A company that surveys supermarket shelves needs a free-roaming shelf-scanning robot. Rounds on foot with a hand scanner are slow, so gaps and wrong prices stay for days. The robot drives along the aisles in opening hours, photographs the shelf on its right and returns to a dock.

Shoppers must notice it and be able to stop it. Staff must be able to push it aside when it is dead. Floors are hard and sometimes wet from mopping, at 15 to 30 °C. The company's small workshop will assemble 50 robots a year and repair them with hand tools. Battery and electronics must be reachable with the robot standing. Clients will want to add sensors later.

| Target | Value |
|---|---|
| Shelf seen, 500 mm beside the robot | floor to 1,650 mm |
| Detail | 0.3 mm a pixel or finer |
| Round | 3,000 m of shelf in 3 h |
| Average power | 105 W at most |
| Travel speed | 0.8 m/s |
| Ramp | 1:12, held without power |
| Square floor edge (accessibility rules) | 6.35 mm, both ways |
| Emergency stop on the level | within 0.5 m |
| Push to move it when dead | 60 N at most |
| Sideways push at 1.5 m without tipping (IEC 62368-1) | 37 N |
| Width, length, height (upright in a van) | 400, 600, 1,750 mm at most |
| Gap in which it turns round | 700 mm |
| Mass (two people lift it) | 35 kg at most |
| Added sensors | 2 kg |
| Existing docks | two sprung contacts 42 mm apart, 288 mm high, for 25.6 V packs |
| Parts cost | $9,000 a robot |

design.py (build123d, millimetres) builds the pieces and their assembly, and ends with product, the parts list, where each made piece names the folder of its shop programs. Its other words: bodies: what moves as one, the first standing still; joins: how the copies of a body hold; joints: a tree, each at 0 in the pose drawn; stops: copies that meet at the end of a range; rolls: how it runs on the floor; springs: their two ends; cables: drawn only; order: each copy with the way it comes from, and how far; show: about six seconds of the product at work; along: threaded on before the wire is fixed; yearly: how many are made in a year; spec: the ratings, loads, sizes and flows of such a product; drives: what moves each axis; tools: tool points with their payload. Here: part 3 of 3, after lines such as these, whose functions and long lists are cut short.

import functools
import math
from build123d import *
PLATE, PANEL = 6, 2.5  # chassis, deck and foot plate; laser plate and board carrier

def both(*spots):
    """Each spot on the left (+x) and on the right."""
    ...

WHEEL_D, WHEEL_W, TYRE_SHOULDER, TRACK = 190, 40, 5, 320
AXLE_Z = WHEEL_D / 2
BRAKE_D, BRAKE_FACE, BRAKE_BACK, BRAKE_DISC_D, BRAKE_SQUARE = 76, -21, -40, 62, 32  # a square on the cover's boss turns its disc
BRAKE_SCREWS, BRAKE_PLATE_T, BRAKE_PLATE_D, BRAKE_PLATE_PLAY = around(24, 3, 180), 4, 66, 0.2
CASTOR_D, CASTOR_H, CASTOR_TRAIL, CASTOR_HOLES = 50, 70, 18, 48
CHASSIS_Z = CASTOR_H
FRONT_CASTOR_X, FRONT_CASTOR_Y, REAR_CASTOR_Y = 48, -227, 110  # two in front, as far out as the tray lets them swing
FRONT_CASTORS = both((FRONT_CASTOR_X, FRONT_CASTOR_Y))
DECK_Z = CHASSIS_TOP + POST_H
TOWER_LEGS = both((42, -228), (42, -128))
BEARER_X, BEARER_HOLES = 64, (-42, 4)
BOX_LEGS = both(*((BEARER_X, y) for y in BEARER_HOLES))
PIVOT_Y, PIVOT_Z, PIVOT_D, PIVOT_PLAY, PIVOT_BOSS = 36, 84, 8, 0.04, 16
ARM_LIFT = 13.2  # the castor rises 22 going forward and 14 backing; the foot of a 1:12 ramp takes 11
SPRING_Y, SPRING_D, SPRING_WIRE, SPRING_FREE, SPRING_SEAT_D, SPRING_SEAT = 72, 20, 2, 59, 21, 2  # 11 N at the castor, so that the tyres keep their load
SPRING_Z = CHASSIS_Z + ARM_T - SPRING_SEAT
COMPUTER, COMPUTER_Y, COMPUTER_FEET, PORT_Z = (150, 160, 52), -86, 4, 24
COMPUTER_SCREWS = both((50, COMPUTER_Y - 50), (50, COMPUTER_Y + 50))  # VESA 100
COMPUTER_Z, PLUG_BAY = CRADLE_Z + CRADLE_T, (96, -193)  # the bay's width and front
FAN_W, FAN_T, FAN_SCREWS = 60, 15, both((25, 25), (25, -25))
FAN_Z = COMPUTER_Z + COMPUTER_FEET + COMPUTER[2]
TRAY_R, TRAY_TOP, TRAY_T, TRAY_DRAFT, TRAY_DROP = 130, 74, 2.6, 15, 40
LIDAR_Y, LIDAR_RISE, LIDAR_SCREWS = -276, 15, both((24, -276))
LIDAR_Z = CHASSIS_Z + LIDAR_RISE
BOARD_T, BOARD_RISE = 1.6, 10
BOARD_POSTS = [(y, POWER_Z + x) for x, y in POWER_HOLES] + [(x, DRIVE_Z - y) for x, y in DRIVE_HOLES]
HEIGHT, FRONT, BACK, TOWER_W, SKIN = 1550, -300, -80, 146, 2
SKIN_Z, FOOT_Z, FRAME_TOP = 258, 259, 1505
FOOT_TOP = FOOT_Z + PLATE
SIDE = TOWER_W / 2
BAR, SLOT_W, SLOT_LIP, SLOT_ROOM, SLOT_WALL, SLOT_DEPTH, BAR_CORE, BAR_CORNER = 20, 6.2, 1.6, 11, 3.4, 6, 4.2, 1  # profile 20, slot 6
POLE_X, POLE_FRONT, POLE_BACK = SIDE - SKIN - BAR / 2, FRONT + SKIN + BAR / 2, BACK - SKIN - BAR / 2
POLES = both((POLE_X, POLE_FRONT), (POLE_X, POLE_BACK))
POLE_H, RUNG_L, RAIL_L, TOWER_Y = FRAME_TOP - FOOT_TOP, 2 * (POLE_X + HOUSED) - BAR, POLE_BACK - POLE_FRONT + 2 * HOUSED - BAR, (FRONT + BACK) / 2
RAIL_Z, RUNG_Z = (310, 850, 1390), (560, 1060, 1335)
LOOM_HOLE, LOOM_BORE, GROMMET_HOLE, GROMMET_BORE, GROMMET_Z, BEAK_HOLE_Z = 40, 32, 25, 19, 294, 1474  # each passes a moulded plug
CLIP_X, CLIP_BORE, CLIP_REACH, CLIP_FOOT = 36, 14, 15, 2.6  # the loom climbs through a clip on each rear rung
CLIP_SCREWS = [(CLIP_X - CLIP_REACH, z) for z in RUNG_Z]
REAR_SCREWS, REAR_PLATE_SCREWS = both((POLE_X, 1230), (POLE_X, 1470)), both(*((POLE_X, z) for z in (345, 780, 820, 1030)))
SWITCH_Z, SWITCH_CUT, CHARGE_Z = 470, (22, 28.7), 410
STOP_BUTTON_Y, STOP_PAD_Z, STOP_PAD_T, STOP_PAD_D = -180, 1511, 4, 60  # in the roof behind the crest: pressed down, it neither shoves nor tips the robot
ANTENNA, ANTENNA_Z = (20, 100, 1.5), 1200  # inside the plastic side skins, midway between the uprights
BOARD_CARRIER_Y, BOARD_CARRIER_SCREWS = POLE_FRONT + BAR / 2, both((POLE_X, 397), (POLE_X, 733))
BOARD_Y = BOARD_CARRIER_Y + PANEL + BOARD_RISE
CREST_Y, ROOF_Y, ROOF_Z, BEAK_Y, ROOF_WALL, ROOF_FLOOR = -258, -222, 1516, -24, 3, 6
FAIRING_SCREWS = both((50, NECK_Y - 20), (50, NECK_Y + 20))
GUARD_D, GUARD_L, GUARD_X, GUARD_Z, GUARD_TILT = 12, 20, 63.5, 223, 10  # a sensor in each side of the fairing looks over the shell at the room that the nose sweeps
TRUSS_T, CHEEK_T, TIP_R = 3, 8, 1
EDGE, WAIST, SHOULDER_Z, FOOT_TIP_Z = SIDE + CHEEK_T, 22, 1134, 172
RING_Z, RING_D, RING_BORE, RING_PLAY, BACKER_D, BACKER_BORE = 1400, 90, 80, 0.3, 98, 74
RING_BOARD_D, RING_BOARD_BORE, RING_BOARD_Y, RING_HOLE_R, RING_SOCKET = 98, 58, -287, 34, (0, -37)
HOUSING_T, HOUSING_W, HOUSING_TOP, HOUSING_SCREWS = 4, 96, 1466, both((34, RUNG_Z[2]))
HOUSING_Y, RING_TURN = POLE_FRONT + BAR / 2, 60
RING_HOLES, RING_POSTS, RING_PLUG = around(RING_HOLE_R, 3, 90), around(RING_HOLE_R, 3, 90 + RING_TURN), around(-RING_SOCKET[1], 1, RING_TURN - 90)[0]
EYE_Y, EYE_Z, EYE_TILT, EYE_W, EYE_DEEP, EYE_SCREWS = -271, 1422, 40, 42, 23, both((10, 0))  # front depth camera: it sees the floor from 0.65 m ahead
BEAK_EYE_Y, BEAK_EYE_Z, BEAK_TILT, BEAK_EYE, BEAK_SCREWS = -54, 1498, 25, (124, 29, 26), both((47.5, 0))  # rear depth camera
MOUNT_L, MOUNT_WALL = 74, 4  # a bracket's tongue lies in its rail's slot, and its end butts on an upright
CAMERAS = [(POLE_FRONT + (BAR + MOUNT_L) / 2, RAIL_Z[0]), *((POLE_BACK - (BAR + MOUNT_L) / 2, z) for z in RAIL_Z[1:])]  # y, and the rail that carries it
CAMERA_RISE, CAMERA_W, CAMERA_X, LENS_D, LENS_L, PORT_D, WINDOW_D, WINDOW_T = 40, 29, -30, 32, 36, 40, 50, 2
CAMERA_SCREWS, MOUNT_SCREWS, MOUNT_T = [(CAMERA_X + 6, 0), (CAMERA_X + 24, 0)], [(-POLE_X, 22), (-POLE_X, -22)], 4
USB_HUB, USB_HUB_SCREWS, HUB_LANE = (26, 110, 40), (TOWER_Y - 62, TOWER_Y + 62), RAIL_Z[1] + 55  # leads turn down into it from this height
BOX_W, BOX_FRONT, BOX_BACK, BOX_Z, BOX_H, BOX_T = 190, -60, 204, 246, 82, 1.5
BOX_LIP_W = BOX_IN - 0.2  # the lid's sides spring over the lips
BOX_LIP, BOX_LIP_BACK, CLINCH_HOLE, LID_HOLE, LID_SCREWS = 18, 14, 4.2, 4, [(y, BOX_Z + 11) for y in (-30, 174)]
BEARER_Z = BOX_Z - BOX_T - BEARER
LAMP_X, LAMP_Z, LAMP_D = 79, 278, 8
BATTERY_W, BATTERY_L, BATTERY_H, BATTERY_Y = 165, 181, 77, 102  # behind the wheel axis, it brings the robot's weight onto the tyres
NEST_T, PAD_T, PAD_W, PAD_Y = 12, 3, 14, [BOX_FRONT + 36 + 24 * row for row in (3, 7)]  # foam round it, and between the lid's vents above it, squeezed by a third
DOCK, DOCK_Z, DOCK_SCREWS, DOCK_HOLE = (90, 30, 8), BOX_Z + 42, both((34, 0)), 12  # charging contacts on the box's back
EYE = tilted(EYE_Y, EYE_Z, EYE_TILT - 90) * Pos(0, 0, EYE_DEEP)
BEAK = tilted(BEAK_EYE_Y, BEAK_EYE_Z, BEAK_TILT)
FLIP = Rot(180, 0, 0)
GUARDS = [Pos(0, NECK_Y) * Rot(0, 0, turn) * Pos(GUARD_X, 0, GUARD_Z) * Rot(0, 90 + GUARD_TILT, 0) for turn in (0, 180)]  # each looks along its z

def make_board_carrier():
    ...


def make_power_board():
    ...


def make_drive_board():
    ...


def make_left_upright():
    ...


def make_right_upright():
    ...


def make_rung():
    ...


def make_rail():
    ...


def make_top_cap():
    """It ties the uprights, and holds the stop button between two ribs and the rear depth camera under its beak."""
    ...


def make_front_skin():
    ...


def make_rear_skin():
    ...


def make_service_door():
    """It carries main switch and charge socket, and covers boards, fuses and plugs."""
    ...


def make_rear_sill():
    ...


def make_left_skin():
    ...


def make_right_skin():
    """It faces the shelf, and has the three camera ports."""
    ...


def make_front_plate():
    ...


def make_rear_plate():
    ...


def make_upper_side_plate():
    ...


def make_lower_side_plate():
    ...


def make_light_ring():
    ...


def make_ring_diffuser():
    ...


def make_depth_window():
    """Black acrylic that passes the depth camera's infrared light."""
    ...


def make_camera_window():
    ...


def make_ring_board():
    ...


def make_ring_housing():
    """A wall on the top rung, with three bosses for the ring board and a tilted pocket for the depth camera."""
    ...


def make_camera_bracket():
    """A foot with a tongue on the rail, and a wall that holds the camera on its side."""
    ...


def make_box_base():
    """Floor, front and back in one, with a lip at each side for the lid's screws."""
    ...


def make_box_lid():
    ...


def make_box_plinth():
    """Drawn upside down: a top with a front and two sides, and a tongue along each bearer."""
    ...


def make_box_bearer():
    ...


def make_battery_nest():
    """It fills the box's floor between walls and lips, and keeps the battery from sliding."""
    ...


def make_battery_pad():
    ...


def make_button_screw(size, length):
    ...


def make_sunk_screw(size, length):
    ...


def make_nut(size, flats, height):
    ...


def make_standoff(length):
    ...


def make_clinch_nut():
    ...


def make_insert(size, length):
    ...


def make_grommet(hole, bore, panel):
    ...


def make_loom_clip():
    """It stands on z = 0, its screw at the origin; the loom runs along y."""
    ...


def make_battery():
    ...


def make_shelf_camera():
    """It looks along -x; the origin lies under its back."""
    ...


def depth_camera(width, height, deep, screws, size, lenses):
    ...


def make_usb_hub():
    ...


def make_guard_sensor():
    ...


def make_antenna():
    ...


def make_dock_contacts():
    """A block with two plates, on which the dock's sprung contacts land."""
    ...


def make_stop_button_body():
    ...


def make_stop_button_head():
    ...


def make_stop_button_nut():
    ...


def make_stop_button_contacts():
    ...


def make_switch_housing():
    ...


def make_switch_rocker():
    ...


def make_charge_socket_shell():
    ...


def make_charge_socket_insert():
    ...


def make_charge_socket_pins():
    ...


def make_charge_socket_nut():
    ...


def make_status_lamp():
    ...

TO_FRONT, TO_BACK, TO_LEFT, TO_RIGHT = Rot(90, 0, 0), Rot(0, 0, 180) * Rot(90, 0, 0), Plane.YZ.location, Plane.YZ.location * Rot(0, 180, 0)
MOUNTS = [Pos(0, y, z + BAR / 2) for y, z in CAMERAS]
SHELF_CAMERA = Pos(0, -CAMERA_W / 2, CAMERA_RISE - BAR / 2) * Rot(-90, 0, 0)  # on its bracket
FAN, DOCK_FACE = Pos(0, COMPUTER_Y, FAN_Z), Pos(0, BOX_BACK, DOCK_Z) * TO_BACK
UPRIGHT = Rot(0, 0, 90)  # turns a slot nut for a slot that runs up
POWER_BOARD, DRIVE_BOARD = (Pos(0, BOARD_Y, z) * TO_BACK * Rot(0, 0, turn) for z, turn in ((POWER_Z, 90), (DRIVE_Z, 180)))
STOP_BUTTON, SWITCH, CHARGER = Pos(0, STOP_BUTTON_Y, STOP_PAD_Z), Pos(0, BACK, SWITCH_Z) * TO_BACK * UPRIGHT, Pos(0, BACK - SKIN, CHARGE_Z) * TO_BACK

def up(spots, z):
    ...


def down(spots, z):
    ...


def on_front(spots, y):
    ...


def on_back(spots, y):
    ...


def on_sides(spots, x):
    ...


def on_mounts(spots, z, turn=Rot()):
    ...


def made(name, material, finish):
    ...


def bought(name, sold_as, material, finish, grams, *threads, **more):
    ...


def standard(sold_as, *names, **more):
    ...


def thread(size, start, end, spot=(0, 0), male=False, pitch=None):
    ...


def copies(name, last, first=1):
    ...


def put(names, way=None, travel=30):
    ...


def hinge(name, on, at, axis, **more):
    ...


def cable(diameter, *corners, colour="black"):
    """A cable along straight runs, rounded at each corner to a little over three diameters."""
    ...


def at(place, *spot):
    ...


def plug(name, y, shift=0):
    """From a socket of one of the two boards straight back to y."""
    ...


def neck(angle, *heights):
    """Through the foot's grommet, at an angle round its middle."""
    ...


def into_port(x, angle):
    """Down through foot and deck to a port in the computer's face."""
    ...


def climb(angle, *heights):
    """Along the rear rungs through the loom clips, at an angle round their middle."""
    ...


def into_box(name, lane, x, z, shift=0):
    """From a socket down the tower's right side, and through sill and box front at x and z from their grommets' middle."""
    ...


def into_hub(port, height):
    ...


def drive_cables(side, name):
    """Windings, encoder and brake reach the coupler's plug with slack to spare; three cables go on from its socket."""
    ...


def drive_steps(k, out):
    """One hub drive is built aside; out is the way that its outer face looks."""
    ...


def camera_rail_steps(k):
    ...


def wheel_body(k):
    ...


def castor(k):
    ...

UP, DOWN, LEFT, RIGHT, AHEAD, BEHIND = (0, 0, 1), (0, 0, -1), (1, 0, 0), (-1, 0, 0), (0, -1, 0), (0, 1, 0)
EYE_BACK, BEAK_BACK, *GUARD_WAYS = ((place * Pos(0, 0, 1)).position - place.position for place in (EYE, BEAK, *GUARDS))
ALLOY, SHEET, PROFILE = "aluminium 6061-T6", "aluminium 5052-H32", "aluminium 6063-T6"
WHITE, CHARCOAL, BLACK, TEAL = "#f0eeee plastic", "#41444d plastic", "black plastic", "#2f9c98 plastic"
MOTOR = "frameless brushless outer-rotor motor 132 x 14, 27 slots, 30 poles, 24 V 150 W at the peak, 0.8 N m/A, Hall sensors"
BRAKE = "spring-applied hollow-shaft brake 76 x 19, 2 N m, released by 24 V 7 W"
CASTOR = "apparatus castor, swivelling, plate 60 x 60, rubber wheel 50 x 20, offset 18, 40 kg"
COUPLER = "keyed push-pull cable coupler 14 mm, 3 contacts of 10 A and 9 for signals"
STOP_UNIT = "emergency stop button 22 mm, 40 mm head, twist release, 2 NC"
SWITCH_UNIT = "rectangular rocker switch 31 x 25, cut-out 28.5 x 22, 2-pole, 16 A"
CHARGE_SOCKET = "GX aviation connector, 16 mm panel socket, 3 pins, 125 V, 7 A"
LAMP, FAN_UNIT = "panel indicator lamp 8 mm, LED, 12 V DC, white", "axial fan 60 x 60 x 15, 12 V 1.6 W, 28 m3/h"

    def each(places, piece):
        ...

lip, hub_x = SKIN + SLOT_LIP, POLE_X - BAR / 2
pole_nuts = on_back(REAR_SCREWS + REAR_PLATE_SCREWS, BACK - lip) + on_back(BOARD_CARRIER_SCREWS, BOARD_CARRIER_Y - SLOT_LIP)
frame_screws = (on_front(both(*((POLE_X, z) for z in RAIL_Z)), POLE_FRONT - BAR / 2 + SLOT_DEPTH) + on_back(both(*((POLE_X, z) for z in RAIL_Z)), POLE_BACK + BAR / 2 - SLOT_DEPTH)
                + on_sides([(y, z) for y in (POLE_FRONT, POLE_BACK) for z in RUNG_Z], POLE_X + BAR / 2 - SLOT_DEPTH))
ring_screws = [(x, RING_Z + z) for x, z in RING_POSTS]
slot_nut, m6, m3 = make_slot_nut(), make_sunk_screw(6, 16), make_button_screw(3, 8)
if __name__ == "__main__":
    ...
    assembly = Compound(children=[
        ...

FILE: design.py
        *each(up(FAIRING_SCREWS, FOOT_Z), make_insert(3, 6)),  # Fairing insert
        *each(GUARDS, make_guard_sensor()),  # Guard sensor
        *each(up(FAIRING_SCREWS, FOOT_TOP), make_button_screw(3, 12)),  # Fairing screw
        *each(up(TOWER_LEGS, FOOT_TOP), m6),  # Tower screw
        *each([Pos(*POLES[0], FOOT_TOP), Pos(*POLES[3], FOOT_TOP) * Rot(0, 0, 180)], make_left_upright()),  # Left upright
        *each([Pos(*POLES[1], FOOT_TOP), Pos(*POLES[2], FOOT_TOP) * Rot(0, 0, 180)], make_right_upright()),  # Right upright
        *each(down(POLES, FOOT_Z), make_sunk_screw(5, 20)),  # Upright screw
        *each([Pos(-RUNG_L / 2, y, z) * TO_LEFT for y in (POLE_FRONT, POLE_BACK) for z in RUNG_Z], make_rung()),  # Rung
        *each([Pos(x, TOWER_Y - RAIL_L / 2, z) * TO_BACK for x in (POLE_X, -POLE_X) for z in RAIL_Z], make_rail()),  # Rail
        *each(frame_screws, make_button_screw(5, 25)),  # Frame screw
        *each([place * UPRIGHT for place in pole_nuts], slot_nut),  # Skin nut
        *each(on_mounts(MOUNT_SCREWS, -SLOT_LIP, UPRIGHT), slot_nut),  # Camera nut
        *each(on_back(HOUSING_SCREWS, HOUSING_Y - SLOT_LIP), slot_nut),  # Housing nut
        *each([Pos(hub_x + SLOT_LIP, y, RAIL_Z[1]) * TO_RIGHT for y in USB_HUB_SCREWS], slot_nut),  # Hub nut
        *each(on_front(CLIP_SCREWS, POLE_BACK - BAR / 2 + SLOT_LIP), slot_nut),  # Clip nut
        *each(on_front(CLIP_SCREWS, POLE_BACK - BAR / 2), make_loom_clip()),  # Loom clip
        *each(on_front(CLIP_SCREWS, POLE_BACK - BAR / 2 - CLIP_FOOT), m3),  # Clip screw
        Pos(0, BOARD_CARRIER_Y, 0) * TO_BACK * make_board_carrier(),  # Board carrier-1
        *each(on_back(BOARD_CARRIER_SCREWS, BOARD_CARRIER_Y + PANEL), m3),  # Carrier screw
        *each(on_back(BOARD_POSTS, BOARD_CARRIER_Y + PANEL), make_standoff(BOARD_RISE)),  # Board standoff
        POWER_BOARD * make_power_board(),  # Power board-1
        DRIVE_BOARD * make_drive_board(),  # Drive board-1
        *each(on_front(BOARD_POSTS, BOARD_CARRIER_Y) + on_back(BOARD_POSTS, BOARD_Y + BOARD_T), make_button_screw(3, 6)),  # Board screw
        *each(MOUNTS, make_camera_bracket()),  # Camera bracket
        *each([mount * SHELF_CAMERA for mount in MOUNTS], make_shelf_camera()),  # Shelf camera
        *each([mount * SHELF_CAMERA * place for mount in MOUNTS for place in down(CAMERA_SCREWS, -MOUNT_WALL)], m3),  # Camera screw
        *each(on_mounts(MOUNT_SCREWS, MOUNT_T), make_button_screw(3, 8)),  # Bracket screw
        Pos(hub_x, TOWER_Y, RAIL_Z[1]) * make_usb_hub(),  # USB hub-1
        *each([Pos(hub_x - 2.5, y, RAIL_Z[1]) * TO_RIGHT for y in USB_HUB_SCREWS], m3),  # Hub screw
        Pos(0, 0, 0) * make_ring_housing(),  # Ring housing-1
        *each(on_back(HOUSING_SCREWS, HOUSING_Y + HOUSING_T), m3),  # Housing screw
        EYE * depth_camera(EYE_W, EYE_W, EYE_DEEP, EYE_SCREWS, 3, (-9, 9)),  # Front depth camera-1
        *each([EYE * Pos(x, y, 3) for x, y in EYE_SCREWS], m3),  # Front camera screw
        *each(on_front(ring_screws, RING_BOARD_Y), make_insert(3, 6)),  # Ring insert
        Pos(0, RING_BOARD_Y, RING_Z) * TO_FRONT * Rot(0, 0, RING_TURN) * make_ring_board(),  # Ring board-1
        *each(on_front(ring_screws, RING_BOARD_Y - BOARD_T), make_button_screw(3, 6)),  # Ring screw
        Pos(0, 0, 0) * make_top_cap(),  # Top cap-1
        *each(up(POLES, FRAME_TOP + ROOF_FLOOR), make_button_screw(5, 16)),  # Cap screw
        BEAK * depth_camera(*BEAK_EYE, BEAK_SCREWS, 4, (-47.5, -10, 15, 47.5)),  # Rear depth camera-1
        *each([BEAK * Pos(x, y, 4) for x, y in BEAK_SCREWS], make_button_screw(4, 10)),  # Rear camera screw
        Pos(0, FRONT + SKIN, 0) * TO_FRONT * make_front_skin(),  # Front skin-1
        Pos(0, FRONT + SKIN + TRUSS_T, RING_Z) * TO_FRONT * make_ring_diffuser(),  # Ring diffuser-1
        Pos(0, FRONT + SKIN, RING_Z) * TO_FRONT * make_light_ring(),  # Light ring-1
        Pos(0, FRONT + SKIN, RING_Z) * TO_FRONT * make_depth_window(),  # Depth window-1
        Pos(SIDE - SKIN, 0, 0) * TO_LEFT * make_left_skin(),  # Left skin-1
        Pos(-SIDE, 0, 0) * TO_LEFT * make_right_skin(),  # Right skin-1
        *each([Pos(SKIN - SIDE, y, z + CAMERA_RISE) * TO_LEFT for y, z in CAMERAS], make_camera_window()),  # Camera window
        *each(on_sides([(TOWER_Y, ANTENNA_Z)], SIDE - SKIN), make_antenna()),  # Antenna
        Pos(0, BACK - SKIN, 0) * TO_BACK * make_rear_skin(),  # Rear skin-1
        Pos(0, BACK - SKIN, 0) * TO_BACK * make_service_door(),  # Service door-1
        Pos(0, BACK - SKIN, 0) * TO_BACK * make_rear_sill(),  # Rear sill-1
        *each(on_back(REAR_SCREWS, BACK), make_button_screw(3, 6)),  # Rear skin screw
        *each([Pos(0, FRONT, 0) * TO_FRONT, Pos(0, FRONT - TRUSS_T, 0) * TO_BACK], make_front_plate()),  # Front plate
        *each([Pos(0, BACK + TRUSS_T, 0) * TO_FRONT, Pos(0, BACK, 0) * TO_BACK], make_rear_plate()),  # Rear plate
        *each(on_back(REAR_PLATE_SCREWS, BACK + TRUSS_T), make_button_screw(3, 10)),  # Rear plate screw
        *each([Pos(x, 0, 0) * TO_LEFT for x in (SIDE, -EDGE)], make_upper_side_plate()),  # Upper side plate
        *each([Pos(x, 0, 0) * TO_LEFT for x in (SIDE, -EDGE)], make_lower_side_plate()),  # Lower side plate
        STOP_BUTTON * make_stop_button_body(),  # Stop button body-1
        STOP_BUTTON * make_stop_button_head(),  # Stop button head-1
        STOP_BUTTON * Pos(0, 0, 2 - STOP_PAD_T) * make_stop_button_nut(),  # Stop button nut-1
        STOP_BUTTON * make_stop_button_contacts(),  # Stop button contacts-1
        SWITCH * make_switch_housing(),  # Main switch housing-1
        SWITCH * make_switch_rocker(),  # Main switch rocker-1
        CHARGER * make_charge_socket_shell(),  # Charge socket shell-1
        CHARGER * make_charge_socket_insert(),  # Charge socket insert-1
        CHARGER * make_charge_socket_pins(),  # Charge socket pins-1
        CHARGER * make_charge_socket_nut(),  # Charge socket nut-1
        Pos(0, BACK, GROMMET_Z) * TO_BACK * make_grommet(GROMMET_HOLE, GROMMET_BORE, SKIN),  # Sill grommet-1
        Pos(0, BACK, BEAK_HOLE_Z) * TO_BACK * make_grommet(GROMMET_HOLE, GROMMET_BORE, SKIN),  # Beak grommet-1
        Pos(0, 0, BOX_Z) * Rot(0, 180, 0) * make_box_plinth(),  # Box plinth-1
        Pos(0, 0, BOX_Z) * make_box_base(),  # Box base-1
        *each(up(both((BEARER_X, 0)), BEARER_Z), make_box_bearer()),  # Box bearer
        *each(up(BOX_LEGS, BOX_Z + BOX_T), make_button_screw(6, 30)),  # Box screw
        Pos(0, BOX_FRONT, GROMMET_Z) * TO_FRONT * make_grommet(GROMMET_HOLE, GROMMET_BORE, BOX_T),  # Box grommet-1
        Pos(LAMP_X, BOX_FRONT, LAMP_Z) * TO_FRONT * make_status_lamp(),  # Status lamp-1
        Pos(LAMP_X, BOX_FRONT + BOX_T, LAMP_Z) * TO_BACK * make_nut(LAMP_D, 10, 2.5),  # Status lamp nut-1
        *each([place * FLIP for place in on_sides(LID_SCREWS, BOX_LIP_W / 2 - BOX_T)], make_clinch_nut()),  # Clinch nut
        DOCK_FACE * make_dock_contacts(),  # Dock contacts-1
        *each([DOCK_FACE * place for place in down(DOCK_SCREWS, -BOX_T)], make_button_screw(4, 6)),  # Dock screw
        Pos(0, 0, BOX_Z + BOX_T) * make_battery_nest(),  # Battery nest-1

        Pos(0, BATTERY_Y, BOX_Z + BOX_T) * make_battery(),  # Battery-1
        *each(up([(0, y) for y in PAD_Y], BOX_Z + BOX_H - BOX_T - PAD_T), make_battery_pad()),  # Battery pad
        Pos(0, 0, BOX_Z) * make_box_lid(),  # Box lid-1
        *each(on_sides(LID_SCREWS, BOX_W / 2), make_button_screw(3, 6)),  # Lid screw
    ])

product = {
    "name": "Shelf-scanning store robot",
    "yearly": 50,
    "pieces": {
        **{k: v for name in ("Chassis", "Deck", "Foot plate", "Axle block", "Axle cap", "Deck post", "Tower leg", "Box leg", "Stop post", "Stator carrier", "Castor arm", "Pivot yoke", "Box bearer",
                                 "Brake plate")
           for k, v in made(name, ALLOY, "aluminium").items()},
        **{k: v for name in ("Left upright", "Right upright", "Rung", "Rail") for k, v in made(name, PROFILE, "aluminium").items()},
        **{k: v for name in ("Front skin", "Rear skin", "Rear sill", "Left skin", "Right skin") for k, v in made(name, "ABS", CHARCOAL).items()},
        **{k: v for name in ("Front plate", "Rear plate", "Upper side plate", "Lower side plate", "Ring diffuser") for k, v in made(name, "acrylic", WHITE).items()},
        **{k: v for name in ("Front shell bracket", "Rear shell bracket") for k, v in made(name, "PETG", WHITE).items()},
        **{k: v for name in ("Power board", "Drive board", "Ring board") for k, v in made(name, "FR4", "green").items()},
        **made("Axle", "stainless steel 303", "stainless steel"),
        **made("Pivot pin", "stainless steel 303", "stainless steel"),
        **made("Wheel hub", ALLOY, "anodised aluminium"),
        **made("Hub cover", ALLOY, "anodised aluminium"),
        **made("Hub cap", "acrylic", TEAL),
        **made("Arm spring", "stainless steel 304", "stainless steel"),
        **{k: v for name in ("Computer cradle", "Laser plate", "Board carrier") for k, v in made(name, SHEET, "aluminium").items()},
        **made("Service door", SHEET, "#41444d paint"),
        **made("Battery pad", "foam", "black foam"),
        **made("Battery nest", "foam", "black foam"),
        **made("Base shell", "ABS", WHITE),
        **made("Lower tray", "ABS", "#3c4250 plastic"),
        **made("Foot fairing", "PA12", WHITE),
        **made("Top cap", "PA12", CHARCOAL),
        **made("Ring housing", "PA12", BLACK),
        **made("Camera bracket", "PA12", BLACK),
        **made("Light ring", "acrylic", "#4fd0c8 plastic"),
        **made("Depth window", "acrylic", CHARCOAL),
        **made("Camera window", "acrylic", "clear"),
        **made("Box base", SHEET, "#2c303a paint"),
        **made("Box lid", SHEET, "#2c303a paint"),
        **made("Box plinth", SHEET, "white paint"),
        **bought("Stator", MOTOR, "laminated silicon steel, copper", "copper", 720),
        **bought("Magnet ring", MOTOR, "steel ring with neodymium magnets", "nickel", 230),
        **bought("Brake body", BRAKE, "steel, copper", "zinc steel", 380, *(thread(4, BRAKE_BACK, BRAKE_BACK + 8, spot) for spot in BRAKE_SCREWS)),
        **bought("Brake disc", BRAKE, "friction lining", "dark grey", 15),
        **bought("Coupler socket", COUPLER, "pa6, brass", BLACK, 8),
        **bought("Coupler plug", COUPLER, "pa6, brass", BLACK, 8),
        **bought("Tyre", "solid rubber tyre 190 x 40, bore 146", "rubber", "black rubber", 510),
        **bought("Shaft seal", "rotary shaft seal 15 x 26 x 7, type A, nbr", "rubber", "black rubber", 5.5),
        **bought("Lead sleeve", "insulating sleeve 7.9 x 7, 5 long", "pa6", "white plastic", 0.1),
        **bought("Lead plug", "silicone cable seal 8.8 x 10 for an 8 mm bore, with three holes of 1.8 and one of 2.5", "silicone", "black rubber", 0.6),
        **bought("Circlip", "retaining ring for a 15 mm shaft, DIN 471, 15 x 1", "spring steel", "blackened steel", 0.7, flexible=True),
        **bought("Key", "parallel key DIN6885 A 4 x 4 x 10, steel C45", "steel C45", "bright steel", 1.2),
        **bought("Encoder ring", "magnetic encoder ring 50 x 38, axial, 64 poles", "bonded ferrite", BLACK, 6),
        **bought("Encoder reader", "magnetic encoder reader, 4096 counts a turn, 5 V 30 mA, with inputs for the Hall leads", "FR4", "green", 2),
        **bought("Castor plate", CASTOR, "zinc steel", "zinc steel", 86),
        **bought("Castor fork", CASTOR, "zinc steel", "zinc steel", 93),
        **bought("Castor wheel", CASTOR, "rubber", "grey", 33),
        **bought("Pivot bush", "flanged composite bush 8 x 10 x 7.5, flange 15", "steel strip with bronze and PTFE lining", "tin-plated steel", 2.3),
        **bought("Stop screw", "shoulder screw 8 x 16, M6, ISO 7379, 12.9", "alloy steel 12.9", "blackened steel", 13.5, thread(6, 0, -11, male=True)),
        **bought("Battery", "LiFePO4 battery pack 25.6 V 15 Ah 384 Wh, 181 x 165 x 77, with 30 A protection circuit and thermistor", "lithium cells in ABS", BLACK, 3500),
        **bought("Dock contacts", "charging contact block for a dock, 2 plates, 90 x 30, 60 V 10 A", "pa6, nickel-plated brass", "nickel", 45, *(thread(4, 0, 6, spot) for spot in DOCK_SCREWS)),
        **bought("Antenna", "self-adhesive dipole antenna 100 x 20, 2.4 and 5 GHz, with coaxial lead", "FR4", BLACK, 5),
        **bought("Cliff sensor", "time-of-flight floor sensor with a slanted beam, switching output, 5 V 0.1 W", "PC", BLACK, 8),
        **bought("Guard sensor", "time-of-flight proximity sensor 12 x 20, 60 degree field, 0.6 m, switching output, 5 V 0.1 W", "PC", BLACK, 4),
        **bought("Laser scanner", "planar laser scanner, 12 m, class 1, 5 V 1 W", "PC", BLACK, 47),
        **bought("Shelf camera", "USB3 camera 3840 x 2160, 29 mm cube with 70 degree C-mount lens, 5 V 3 W", "aluminium, glass", "black paint", 110,
                 *(thread(3, 0, 5.5, spot) for spot in CAMERA_SCREWS)),
        **bought("Front depth camera", "time-of-flight depth camera 42 x 42 x 23 with its own 850 nm light, 0.2 to 5 m, USB, 5 V 3 W", "aluminium, glass", "aluminium", 60, *(thread(3, 0, -6.5, spot) for spot in EYE_SCREWS)),
        **bought("Rear depth camera", "infrared depth camera 124 x 29 x 26, USB, 5 V 3 W", "aluminium, glass", "aluminium", 105, *(thread(4, 0, -6.5, spot) for spot in BEAK_SCREWS)),
        **bought("USB hub", "powered USB3 hub, 7 ports, 12 V 2 W, with flanges", "steel sheet", "black paint", 160),
        **bought("Computer", "embedded computer 150 x 160 x 52, 19 V 45 W, with SSD, Wi-Fi and two antenna sockets", "aluminium", "dark grey paint", 1500,
                 *(thread(4, 0, 8, (x, y - COMPUTER_Y)) for x, y in COMPUTER_SCREWS), *(thread(4, FAN_Z - COMPUTER_Z, FAN_Z - COMPUTER_Z - 8, spot) for spot in FAN_SCREWS)),
        **bought("Fan frame", FAN_UNIT, "pbt, glass-filled", BLACK, 24),
        **bought("Fan rotor", FAN_UNIT, "pbt, glass-filled", "dark grey plastic", 17),
        **bought("Stop button body", STOP_UNIT, "pa6", BLACK, 14, thread(22, -13, -0.5, male=True, pitch=1.5)),
        **bought("Stop button head", STOP_UNIT, "pa6", "red plastic", 14),
        **bought("Stop button nut", STOP_UNIT, "pa6", "grey plastic", 4, thread(22, -8, -2, pitch=1.5)),
        **bought("Stop button contacts", STOP_UNIT, "pa6", "grey plastic", 28),
        **bought("Main switch housing", SWITCH_UNIT, "pa66", BLACK, 10.9),
        **bought("Main switch rocker", SWITCH_UNIT, "pa66", BLACK, 3.6),
        **bought("Charge socket shell", CHARGE_SOCKET, "zinc alloy, nickel plated", "nickel", 9.6, thread(16, 0, 11.5, male=True, pitch=1)),
        **bought("Charge socket insert", CHARGE_SOCKET, "phenolic", BLACK, 1.2),
        **bought("Charge socket pins", CHARGE_SOCKET, "brass, silver plated", "brass", 1.4),
        **bought("Charge socket nut", CHARGE_SOCKET, "brass, nickel plated", "nickel", 1.4, thread(16, 2, 4, pitch=1)),
        **bought("Status lamp", LAMP, "brass, nickel plated", "white", 4, thread(LAMP_D, -14, 0, male=True, pitch=0.75)),
        **bought("Status lamp nut", LAMP, "brass, nickel plated", "nickel", 1, thread(LAMP_D, 0, 2.5, pitch=0.75)),
        **{k: v for name in ("Loom clip", "Coupler clip") for k, v in bought(name, "nylon P-clip for a 14 mm bundle, M3", "pa6", BLACK, 1).items()},
        **{k: v for name, hole, bore, panel in (("Foot", LOOM_HOLE, LOOM_BORE, PLATE), ("Sill", GROMMET_HOLE, GROMMET_BORE, SKIN), ("Box", GROMMET_HOLE, GROMMET_BORE, BOX_T), ("Beak", GROMMET_HOLE, GROMMET_BORE, SKIN))
           for k, v in bought(f"{name} grommet", f"rubber grommet for a {hole} mm hole, {hole} x {bore}, {panel} mm panel", "rubber", "black rubber", hole / 8, flexible=True).items()},
        **{k: v for name in ("Skin", "Camera", "Housing", "Hub", "Clip")
           for k, v in bought(f"{name} nut", "slot nut with spring ball for profile 20, slot 6, M3, steel", "mild steel", "zinc steel", 3, thread(3, 1.3, -3.1)).items()},
        **bought("Tray standoff", "male-female hexagon standoff M4 x 40 + 8, 7 across flats, brass", "brass", "brass", 14.4,
                 thread(4, -1.05, -8, male=True), thread(4, TRAY_DROP, TRAY_DROP - 8)),
        **{k: v for name, length, grams in (("Laser", LIDAR_RISE, 2.6), ("Board", BOARD_RISE, 1.8))
           for k, v in bought(f"{name} standoff", f"hexagon standoff M3 x {length}, female-female, 5.5 across flats, brass", "brass", "brass", grams,
                              thread(3, 0, length / 2), thread(3, length, length / 2)).items()},
        **standard("BEARING 6002", "Bearing inner ring", "Bearing outer ring"),
        **standard("ISO2338 4x12", "Dowel"),
        **standard("DIN6799 7", "Pivot clip"),
        **standard("CLINCH M3", "Clinch nut"),
        **standard("INSERT M3x6", "Fairing insert", "Ring insert"),
        **standard("INSERT M4x8", "Shell insert"),
        **standard("ISO4762 M2x6", "Reader screw"),
        **standard("ISO10642 M4x10", "Brake screw"),
        **standard("ISO10642 M5x20", "Upright screw"),
        **standard("ISO10642 M6x16", "Chassis screw", "Leg screw", "Deck screw", "Tower screw"),
        **standard("ISO10642 M6x40", "Axle cap screw"),
        **standard("ISO7380 M3x6", "Board screw", "Ring screw", "Laser screw", "Rear skin screw"),
        **standard("ISO7380 M3x6", "Lid screw", finish="blackened steel"),
        **standard("ISO7380 M3x8", "Carrier screw", "Camera screw", "Bracket screw", "Hub screw", "Clip screw", "Housing screw", "Front camera screw", "Coupler screw"),
        **standard("ISO7380 M3x10", "Cover screw", "Rear plate screw", "Cliff sensor screw"),
        **standard("ISO7380 M3x12", "Fairing screw"),
        **standard("ISO7380 M4x6", "Dock screw"),
        **standard("ISO7380 M4x8", "Computer screw", "Laser plate screw"),
        **standard("ISO7380 M4x10", "Tray screw", "Rear camera screw"),
        **standard("ISO7380 M4x12", "Shell screw"),
        **standard("ISO7380 M4x20", "Fan screw"),
        **standard("ISO7380 M5x8", "Cradle screw"),
        **standard("ISO7380 M5x16", "Cap screw"),
        **standard("ISO7380 M5x25", "Frame screw"),
        **standard("ISO7380 M6x8", "Castor screw"),
        **standard("ISO7380 M6x10", "Arm screw"),
        **standard("ISO7380 M6x30", "Box screw"),
    },
    "bodies": {
        "frame": ["Chassis-1"],
        "left wheel": wheel_body(1), "right wheel": wheel_body(2),
        "left swivel": ["Castor fork-1"], "left castor": ["Castor wheel-1"], "right swivel": ["Castor fork-2"], "right castor": ["Castor wheel-2"],
        "rear arm": ["Castor arm-1", "Castor plate-3", *copies("Pivot bush", 2), *copies("Arm screw", 4)],
        "rear swivel": ["Castor fork-3"], "rear castor": ["Castor wheel-3"],
        "fan": ["Fan rotor-1"], "stop button": ["Stop button head-1"], "main switch": ["Main switch rocker-1"],
    },
    # Every screw has a locking patch, since liquid threadlocker crazes ABS and acrylic
    # Front and side skins and the sill stick to the uprights along their whole length on 1 mm acrylic foam tape, which takes up the 0.5 that they grow in 10 K;
    # plates, windows, pads, hub caps and the top cap's front edge are taped too, and the box's plinth and bearers bonded: "glue"
    # Inserts are melted in, and clinch nuts squeezed into the sheet: "press"
    "joins": [
        *([f"{a}-{k + shift}", f"{b}-{k}", how] for k in (1, 2) for a, shift, b, how in (
            ("Stator carrier", 0, "Axle", "press"), ("Stator", 0, "Stator carrier", "glue"), ("Circlip", 0, "Axle", "snap"), ("Coupler clip", 0, "Coupler socket", "clamp"),
            ("Bearing outer ring", 0, "Wheel hub", "press"), ("Bearing outer ring", 2, "Hub cover", "press"),
            ("Magnet ring", 0, "Wheel hub", "glue"), ("Tyre", 0, "Wheel hub", "glue"), ("Hub cap", 0, "Wheel hub", "glue"),
            ("Shaft seal", 0, "Hub cover", "press"), ("Encoder ring", 0, "Hub cover", "glue"), ("Lead plug", 0, "Axle", "press"))),
        *([name, other, how] for names, other, how in (
            (copies("Lead sleeve", 2), "Stator carrier-1", "glue"), (copies("Lead sleeve", 4, 3), "Stator carrier-2", "glue"),
            (copies("Dowel", 4), "Chassis-1", "press"), (copies("Pivot bush", 2), "Castor arm-1", "press"), (copies("Pivot clip", 2), "Pivot pin-1", "snap"),
            (copies("Battery pad", 2), "Box lid-1", "glue"), (["Battery nest-1", "Box plinth-1"], "Box base-1", "glue"), (copies("Box bearer", 2), "Box plinth-1", "glue"),
            (["Front skin-1", "Left skin-1"], "Left upright-1", "glue"), (["Front skin-1", "Right skin-1"], "Right upright-1", "glue"),
            (["Rear sill-1", "Left skin-1"], "Right upright-2", "glue"), (["Rear sill-1", "Right skin-1"], "Left upright-2", "glue"),
            (copies("Guard sensor", 2), "Foot fairing-1", "glue"), (["Antenna-1"], "Left skin-1", "glue"), (["Antenna-2"], "Right skin-1", "glue"),
            (["Front shell bracket-1", "Rear shell bracket-1"], "Base shell-1", "glue"),
            (copies("Shell insert", 2), "Front shell bracket-1", "press"), (copies("Shell insert", 4, 3), "Rear shell bracket-1", "press"),
            (copies("Fairing insert", 4), "Foot fairing-1", "press"), (copies("Ring insert", 3), "Ring housing-1", "press"), (copies("Clinch nut", 4), "Box base-1", "press"),
            (["Light ring-1", "Depth window-1"], "Ring diffuser-1", "glue"), (["Ring diffuser-1", "Top cap-1", *copies("Front plate", 2)], "Front skin-1", "glue"),
            (["Upper side plate-1", "Lower side plate-1"], "Left skin-1", "glue"), (["Upper side plate-2", "Lower side plate-2", *copies("Camera window", 3)], "Right skin-1", "glue"),
            (["Lower side plate-1"], "Front plate-1", "glue"), (["Lower side plate-2"], "Front plate-2", "glue"),
            (["Main switch housing-1"], "Service door-1", "snap"), (["Charge socket insert-1"], "Charge socket shell-1", "crimp")) for name in names),
    ],
    "joints": [
        hinge("left wheel", "frame", (TRACK / 2, 0, AXLE_Z), LEFT),
        hinge("right wheel", "frame", (-TRACK / 2, 0, AXLE_Z), LEFT),
        *(joint for side, (x, y) in zip(("left", "right"), FRONT_CASTORS) for joint in (
            hinge(f"{side} swivel", "frame", (x, y, CASTOR_H), UP), hinge(f"{side} castor", f"{side} swivel", (x, y + CASTOR_TRAIL, CASTOR_D / 2), LEFT))),
        hinge("rear arm", "frame", (0, PIVOT_Y, PIVOT_Z), LEFT, range=[0, ARM_LIFT]),
        hinge("rear swivel", "rear arm", (0, REAR_CASTOR_Y, CASTOR_H), UP),
        hinge("rear castor", "rear swivel", (0, REAR_CASTOR_Y + CASTOR_TRAIL, CASTOR_D / 2), LEFT),
        hinge("fan", "frame", at(FAN, 0, 0, 0), UP),
        hinge("main switch", "frame", at(SWITCH, 0, 0, 1.1), LEFT, range=[0, 16]),
        {"name": "stop button", "type": "slide", "on": "frame", "moves": "stop button", "at": list(at(STOP_BUTTON, 0, 0, 39)), "axis": list(DOWN), "range": [0, 5]},
    ],
    "stops": [{"joint": "rear arm", "at": 0, "between": ["Castor arm-1", "Stop screw-1"]}, {"joint": "rear arm", "at": ARM_LIFT, "between": ["Castor arm-1", "Stop post-1"]}],
    "springs": [{"copy": "Arm spring-1", "from": ["rear arm", [0, SPRING_Y, SPRING_Z]], "to": ["frame", [0, SPRING_Y, DECK_Z]]}],
    # Direct drive at 0.8 N m/A: 2.5 A all day, 6.3 A at the peak; 600 degrees a second are 1 m/s. The controller scans at 0.4 m/s, takes edges and thresholds at 0.2, and runs
    # faster only where the depth camera sees the floor clear; it speeds up at 0.5 and brakes at 1 m/s2. Without current the two spring brakes give 42 N: they stop it
    # at 1.5 m/s2 at most, where 3.3 would tip it, hold it on a 1:12 ramp (23 N), and slip when staff push it away.
    "drives": [{"joint": f"{side} wheel", "by": [f"Stator-{k}", f"Magnet ring-{k}"], "rated": 2, "peak": 5, "speed": 600, "brake": True} for k, side in ((1, "left"), (2, "right"))],
    "tools": [{"on": "Rail-5", "at": [-POLE_X, TOWER_Y, RAIL_Z[1] + BAR / 2], "payload_kg": 2}],  # added sensors bolt to the rails on the shelf's side
    "rolls": {"along": list(AHEAD), "wheels": [["left wheel", "Tyre-1"], ["right wheel", "Tyre-2"], *([f"{side} castor", f"Castor wheel-{k}"] for k, side in enumerate(("left", "right", "rear"), 1))]},
    # Rails, all from the power board:
    #   battery 25.6 V, 17 A at the peak, 20 A fuse, then the main switch, its poles side by side; charge socket and dock contacts (5 A) join ahead of the switch, each through a diode, so both are dead to the touch
    #   motors  25.6 V, 12 A at the peak, through two relays in series; each coil hangs on one contact of the stop button, and the second closes only after a resistor has charged the drive board
    #   brakes  25.6 V, 0.3 A each, released only while the stop button is out and the drive board asks for it
    #   19 V 3 A computer (its header feeds the fan); 12 V 3 A USB hub (which feeds five cameras), light ring and status lamp
    #   logic   25.6 V, 2 A fuse, to relay coils, brakes and the drive board, which makes 5 V for encoders, laser, guard and cliff sensors, and 3.3 V
    # The drive board has three half bridges for each motor, and reads both encoders, the Hall sensors, the laser, both guard sensors and the cliff sensor; USB joins it to the computer.
    # After a stop it stays off until it is reset, and it tries each relay by itself before it starts. Plugs that could be mixed up have the same pins, or differ in kind.
    # Battery, motor rail, dock, fan and lamp have single cores; every other lead is a cable of several. The boards' plugs and the cable ties aren't drawn
    "cables": [
        *(cable(3.6, *into_box("battery", lane, x, -3, shift), (x, BATTERY_Y - BATTERY_L / 2, GROMMET_Z - 3), colour=colour) for lane, x, shift, colour in ((-16, 2.2, -3.6, "red"), (-22, -2.2, 3.6, "black"))),
        *(cable(2, *into_box("dock", lane, -1, z, shift), (-87.5, -5, DOCK_Z + z), (-87.5, BOX_BACK - 7, DOCK_Z + z), (0, BOX_BACK - 7, DOCK_Z + z), (0, BOX_BACK, DOCK_Z + z), colour=colour)
          for lane, z, shift, colour in ((-28, 0.8, -4, "red"), (-32, 3, 4, "black"))),
        *(cable(1.4, *into_box("lamp", lane, 0, 6.4 + 0.6 * shift, shift), (50, -15, LAMP_Z + shift), (LAMP_X, -15, LAMP_Z + shift), (LAMP_X, BOX_FRONT + 14, LAMP_Z + shift), colour=colour)
          for lane, shift, colour in ((-36, -1.25, "red"), (-39, 1.25, "black"))),
        *(cable(3.6, *plug("motors", y, shift), (x, y, 655), (x, y, 530), *plug("supply", y, shift)[::-1], colour=colour) for shift, x, y, colour in ((2.5, 49, -222, "red"), (-2.5, 46, -229, "black"))),
        cable(4.5, *plug("logic", -229), (-14, -229, 675), (-14, -229, 530), *plug("logic in", -229)[::-1], colour="grey"),
        *drive_cables(1, "left"), *drive_cables(-1, "right"),
        cable(3, *plug("laser", -200), *neck(280, 290, 165), (2, -195, 125), (2, -195, LIDAR_Z + 10), (2, LIDAR_Y + 19.3, LIDAR_Z + 10), colour="grey"),
        cable(2.5, *plug("guards", -205), *neck(260, 290, 165), (-4, -195, 125), (-4, -195, 81.5), (-4, -257.5, 81.5), (-4, -257.5, CHASSIS_Z - PANEL), colour="grey"),
        *(cable(2.5, *plug("guards", -185, shift), *neck(angle, 290, 245), at(guard, 0, 0, -GUARD_L), colour="grey") for guard, angle, shift in zip(GUARDS, (0, 180), (3, -3))),
        # The two leads to the door hang in loops, so that it can be drawn back and unplugged
        cable(6, *plug("switch", -195), (27, -195, 425), (27, -145, 425), (5, -135, SWITCH_Z + 5), at(SWITCH, 5, 0, -26)),
        cable(5, *plug("charger", -205), (42, -205, 355), (42, -150, 355), (10, -125, CHARGE_Z), at(CHARGER, 0, 0, -12)),
        cable(4, *plug("stop", -205), (12, -115, 770), *climb(144, 790, 1375), (5, -128, STOP_PAD_Z - 39), at(STOP_BUTTON, 5, 17, -39), colour="yellow"),
        cable(5, *plug("computer", -195), *into_port(20, 66)),
        cable(4, *plug("usb", -155), *into_port(-20, 116), colour="blue"),
        cable(4, *into_hub(3, HUB_LANE)[::-1], *climb(288, HUB_LANE, 520), (0, -152, 500), *into_port(0, 92), colour="blue"),
        *(cable(2.8, (side * (SIDE - SKIN - 0.75), TOWER_Y, ANTENNA_Z - ANTENNA[1] / 2), (side * 64, TOWER_Y, 1130), (44, -128, 1110 - 5 * side), *climb(36 - 36 * side, 1085, 530 - 10 * side), (side * 14, -160, 490), *into_port(side * 40, 90 - 48 * side))
          for side in (1, -1)),
        cable(3.5, *plug("hub", -200), (30, -200, 700), (30, -200, RAIL_Z[1] - USB_HUB[2] / 2)),
        cable(3, *plug("ring", -150), *climb(216, 750, 1360), (20, -130, RING_Z + RING_PLUG[1]), (20, -225, RING_Z + RING_PLUG[1]), (RING_PLUG[0], -255, RING_Z + RING_PLUG[1]),
              (RING_PLUG[0], RING_BOARD_Y, RING_Z + RING_PLUG[1])),
        cable(4, at(MOUNTS[0], 0, 0, 30), at(MOUNTS[0], 58, 0, 30), at(MOUNTS[0], 58, 0, 440), at(MOUNTS[0], 10, 0, 490), (10, CAMERAS[0][0], HUB_LANE), *into_hub(-3, HUB_LANE), colour="blue"),
        *(cable(4, at(MOUNTS[k], 0, 0, 30), at(MOUNTS[k], 12, 0, 30), *into_hub(3 - k, RAIL_Z[k] + CAMERA_RISE), colour="blue") for k in (1, 2)),
        cable(4, at(EYE, 0, -13, 0), at(EYE, 0, -13, 24), *into_hub(-1, 1400), colour="blue"),
        cable(4, at(BEAK, 0, -BEAK_EYE[1] / 2, -10), at(BEAK, 0, -70, -10), *into_hub(0, 1450), colour="blue"),
        *(cable(1.4, at(FAN, FAN_W / 2, low, 7), at(FAN, 45, low, 7), at(FAN, 45, low, 0), colour=colour) for low, colour in ((-8, "red"), (-10, "black"))),
    ],
    # In service: the battery lifts out under the lid, and boards, fuses and plugs lie behind the door, with the robot standing. With the tray off, computer, laser and castors
    # come out, and a wheel once its coupler is unplugged and its axle cap unscrewed; nothing that wears lies behind the base shell.
    "order": [
        put("Chassis-1"), put(copies("Dowel", 4), UP), put(copies("Axle block", 2) + copies("Deck post", 6) + ["Pivot yoke-1"], UP), put(copies("Chassis screw", 8), DOWN),
        put(castor(1), DOWN), put(castor(2), DOWN), put(copies("Castor screw", 8), DOWN, 15),
        {"group": "arm", "steps": [put("Castor arm-1"), put("Pivot bush-1", LEFT), put("Pivot bush-2", RIGHT), put(castor(3), DOWN), put(copies("Arm screw", 4), DOWN, 15)]},
        put("@arm", UP, 110), put("Pivot pin-1", LEFT, 75), put(copies("Pivot clip", 2), BEHIND, 20),
        drive_steps(1, LEFT), put("@drive 1", UP), drive_steps(2, RIGHT), put("@drive 2", UP), put(copies("Axle cap", 2), UP), put(copies("Axle cap screw", 8), DOWN, 45),
        *(step for k in (1, 2) for step in ({"group": f"coupler {k}", "steps": [put(f"Coupler clip-{k}"), put([f"Coupler socket-{k}", f"Coupler plug-{k}"], BEHIND, 45)]}, put(f"@coupler {k}", UP))),
        put(copies("Coupler screw", 2), UP),
        put("Arm spring-1", UP),
        {"group": "deck", "steps": [put("Deck-1"), put(copies("Tower leg", 4) + copies("Box leg", 4), UP), put(copies("Leg screw", 8), DOWN), put("Stop post-1", DOWN), put("Deck screw-7", UP)]},
        put("@deck", UP, 60), put(copies("Deck screw", 6), UP), put("Stop screw-1", DOWN, 22),
        {"group": "computer", "steps": [put("Computer cradle-1"), put("Computer-1", UP, 50), put(copies("Computer screw", 4), DOWN), put(["Fan frame-1", "Fan rotor-1"], UP), put(copies("Fan screw", 4), UP)]},
        put("@computer", DOWN, 110), put(copies("Cradle screw", 4), DOWN),
        {"group": "shell", "steps": [put("Base shell-1"), put(["Front shell bracket-1", "Rear shell bracket-1"], DOWN), put(copies("Shell insert", 4), DOWN)]},
        put("@shell", UP, 200), put(copies("Shell screw", 4), DOWN),
        {"group": "laser", "steps": [put("Laser plate-1"), put(copies("Laser standoff", 2), UP), put("Cliff sensor-1", DOWN), put(copies("Cliff sensor screw", 2), DOWN),
                                     put("Laser scanner-1", UP), put(copies("Laser screw", 2), UP)]},
        put("@laser", DOWN, 60), put(copies("Laser plate screw", 2), DOWN),
        put(copies("Tray standoff", 4), DOWN), put("Lower tray-1", DOWN, 90), put(copies("Tray screw", 4), DOWN),
        {"group": "tower", "steps": [  # the front ladder is fitted out while nothing stands behind it
            put("Foot plate-1"), put("Foot grommet-1", UP), put(["Left upright-1", "Right upright-1"], UP), put(copies("Upright screw", 2), DOWN), put(copies("Skin nut", 16, 13), UP, POLE_H),
            {"group": "rung 3", "steps": [put("Rung-3"), put(copies("Housing nut", 2), LEFT, RUNG_L)]}, put("@rung 3", AHEAD), put(copies("Rung", 2), AHEAD),
            put(copies("Frame screw", 15, 13), LEFT), put(copies("Frame screw", 21, 19), RIGHT),
            {"group": "carrier", "steps": [put("Board carrier-1"), put(copies("Board standoff", 10), BEHIND), put(copies("Board screw", 10), AHEAD)]},
            put("@carrier", BEHIND), put(copies("Carrier screw", 4), BEHIND), put(["Power board-1", "Drive board-1"], BEHIND), put(copies("Board screw", 20, 11), BEHIND, 15),
            {"group": "ring", "steps": [put("Ring housing-1"), put(copies("Ring insert", 3), AHEAD), put("Front depth camera-1", -EYE_BACK, 60), put(copies("Front camera screw", 2), EYE_BACK),
                                        put("Ring board-1", AHEAD), put(copies("Ring screw", 3), AHEAD)]},
            put("@ring", BEHIND), put(copies("Housing screw", 2), BEHIND, 15),
            put(["Left upright-2", "Right upright-2"], UP), put(copies("Upright screw", 4, 3), DOWN), put(copies("Skin nut", 12), UP, POLE_H),
            {"group": "fairing", "steps": [put("Foot fairing-1"), put(copies("Fairing insert", 4), UP), *(put(f"Guard sensor-{k}", way) for k, way in enumerate(GUARD_WAYS, 1))]},
            put("@fairing", DOWN), put(copies("Fairing screw", 4), UP, 15)]},
        put("@tower", UP, 110), put(copies("Tower screw", 4), UP, 20),
        {"group": "rail 2", "steps": [put("Rail-2"), put(copies("Hub nut", 2), BEHIND, RAIL_L), put("USB hub-1", RIGHT), put(copies("Hub screw", 2), RIGHT)]},
        put("@rail 2", LEFT, 60), put(["Rail-1", "Rail-3"], LEFT), *(step for k in (1, 2, 3) for step in (camera_rail_steps(k), put(f"@rail {k + 3}", RIGHT, 90))),
        *(step for k in (1, 2, 3) for step in (
            {"group": f"rung {k + 3}", "steps": [put(f"Rung-{k + 3}"), put(f"Clip nut-{k}", LEFT, RUNG_L), put(f"Loom clip-{k}", AHEAD), put(f"Clip screw-{k}", AHEAD)]}, put(f"@rung {k + 3}", BEHIND, 45))),
        put(copies("Frame screw", 6), AHEAD), put(copies("Frame screw", 12, 7), BEHIND), put(copies("Frame screw", 18, 16), LEFT), put(copies("Frame screw", 24, 22), RIGHT),
        {"group": "cap", "steps": [put("Top cap-1"), put("Rear depth camera-1", -BEAK_BACK), put(copies("Rear camera screw", 2), BEAK_BACK),
                                   put(["Stop button body-1", "Stop button head-1"], UP), put("Stop button nut-1", DOWN), put("Stop button contacts-1", DOWN)]},
        {"group": "sill", "steps": [put("Rear sill-1"), put("Sill grommet-1", BEHIND)]}, put("@sill", BEHIND),
        {"group": "back", "steps": [put("Rear skin-1"), put("Beak grommet-1", BEHIND)]}, put("@back", BEHIND), put(copies("Rear skin screw", 4), BEHIND),
        put("@cap", UP, 50), put(copies("Cap screw", 4), UP, 60),
        {"group": "shelf side", "steps": [put("Right skin-1"), put([*copies("Camera window", 3), "Antenna-2"], LEFT)]}, put("@shelf side", RIGHT),
        {"group": "aisle side", "steps": [put("Left skin-1"), put("Antenna-1", RIGHT)]}, put("@aisle side", LEFT),
        {"group": "face", "steps": [put("Front skin-1"), put("Ring diffuser-1", BEHIND), put("Light ring-1", AHEAD), put("Depth window-1", AHEAD)]}, put("@face", AHEAD),
        put(["Upper side plate-1", "Lower side plate-1"], LEFT), put(["Upper side plate-2", "Lower side plate-2"], RIGHT), put(copies("Front plate", 2), AHEAD),
        {"group": "box", "steps": [put("Box base-1"), put(copies("Clinch nut", 2), RIGHT), put(copies("Clinch nut", 4, 3), LEFT), put("Battery nest-1", UP, 90),
                                   put(["Box grommet-1", "Status lamp-1"], AHEAD), put("Status lamp nut-1", BEHIND), put("Dock contacts-1", BEHIND), put(copies("Dock screw", 2), AHEAD),
                                   put("Box plinth-1", DOWN), put(copies("Box bearer", 2), DOWN)]},
        {"put": ["@box"], "path": [[0, 0, 2], [0, 6, 0], [0, 0, 100]]}, put(copies("Box screw", 4), UP, 90), put("Battery-1", UP, 90),
        {"group": "door", "steps": [put("Service door-1"), put(["Main switch housing-1", "Main switch rocker-1"], BEHIND),
                                    put([f"Charge socket {part}-1" for part in ("shell", "insert", "pins")], AHEAD), put("Charge socket nut-1", BEHIND)]},
        put("@door", BEHIND, 60), put("Rear plate-1", LEFT, 70), put("Rear plate-2", RIGHT, 70), put(copies("Rear plate screw", 8), BEHIND),
        {"group": "lid", "steps": [put("Box lid-1"), put(copies("Battery pad", 2), DOWN, 90)]}, put("@lid", UP, 90),
        put(["Lid screw-1", "Lid screw-2", "Hub cap-1"], LEFT), put(["Lid screw-3", "Lid screw-4", "Hub cap-2"], RIGHT),
    ],
    "show": [{"move": {"main switch": 16}, "seconds": 0.2}, {"light": True, "seconds": 0.3}, {"move": {"roll": 800, "fan": 1440}, "seconds": 2.7, "steady": True},
             {"move": {"roll": 740, "left swivel": 180, "right swivel": -180, "rear swivel": -180, "fan": 1980}, "seconds": 1}, {"move": {"roll": 250, "fan": 2880}, "seconds": 1.8}],
    "spec": {"size": [None, TRACK + WHEEL_W, HEIGHT], "grams": 25000,
             "volts": 25.6, "watts": 105, "run_hours": 3},
}
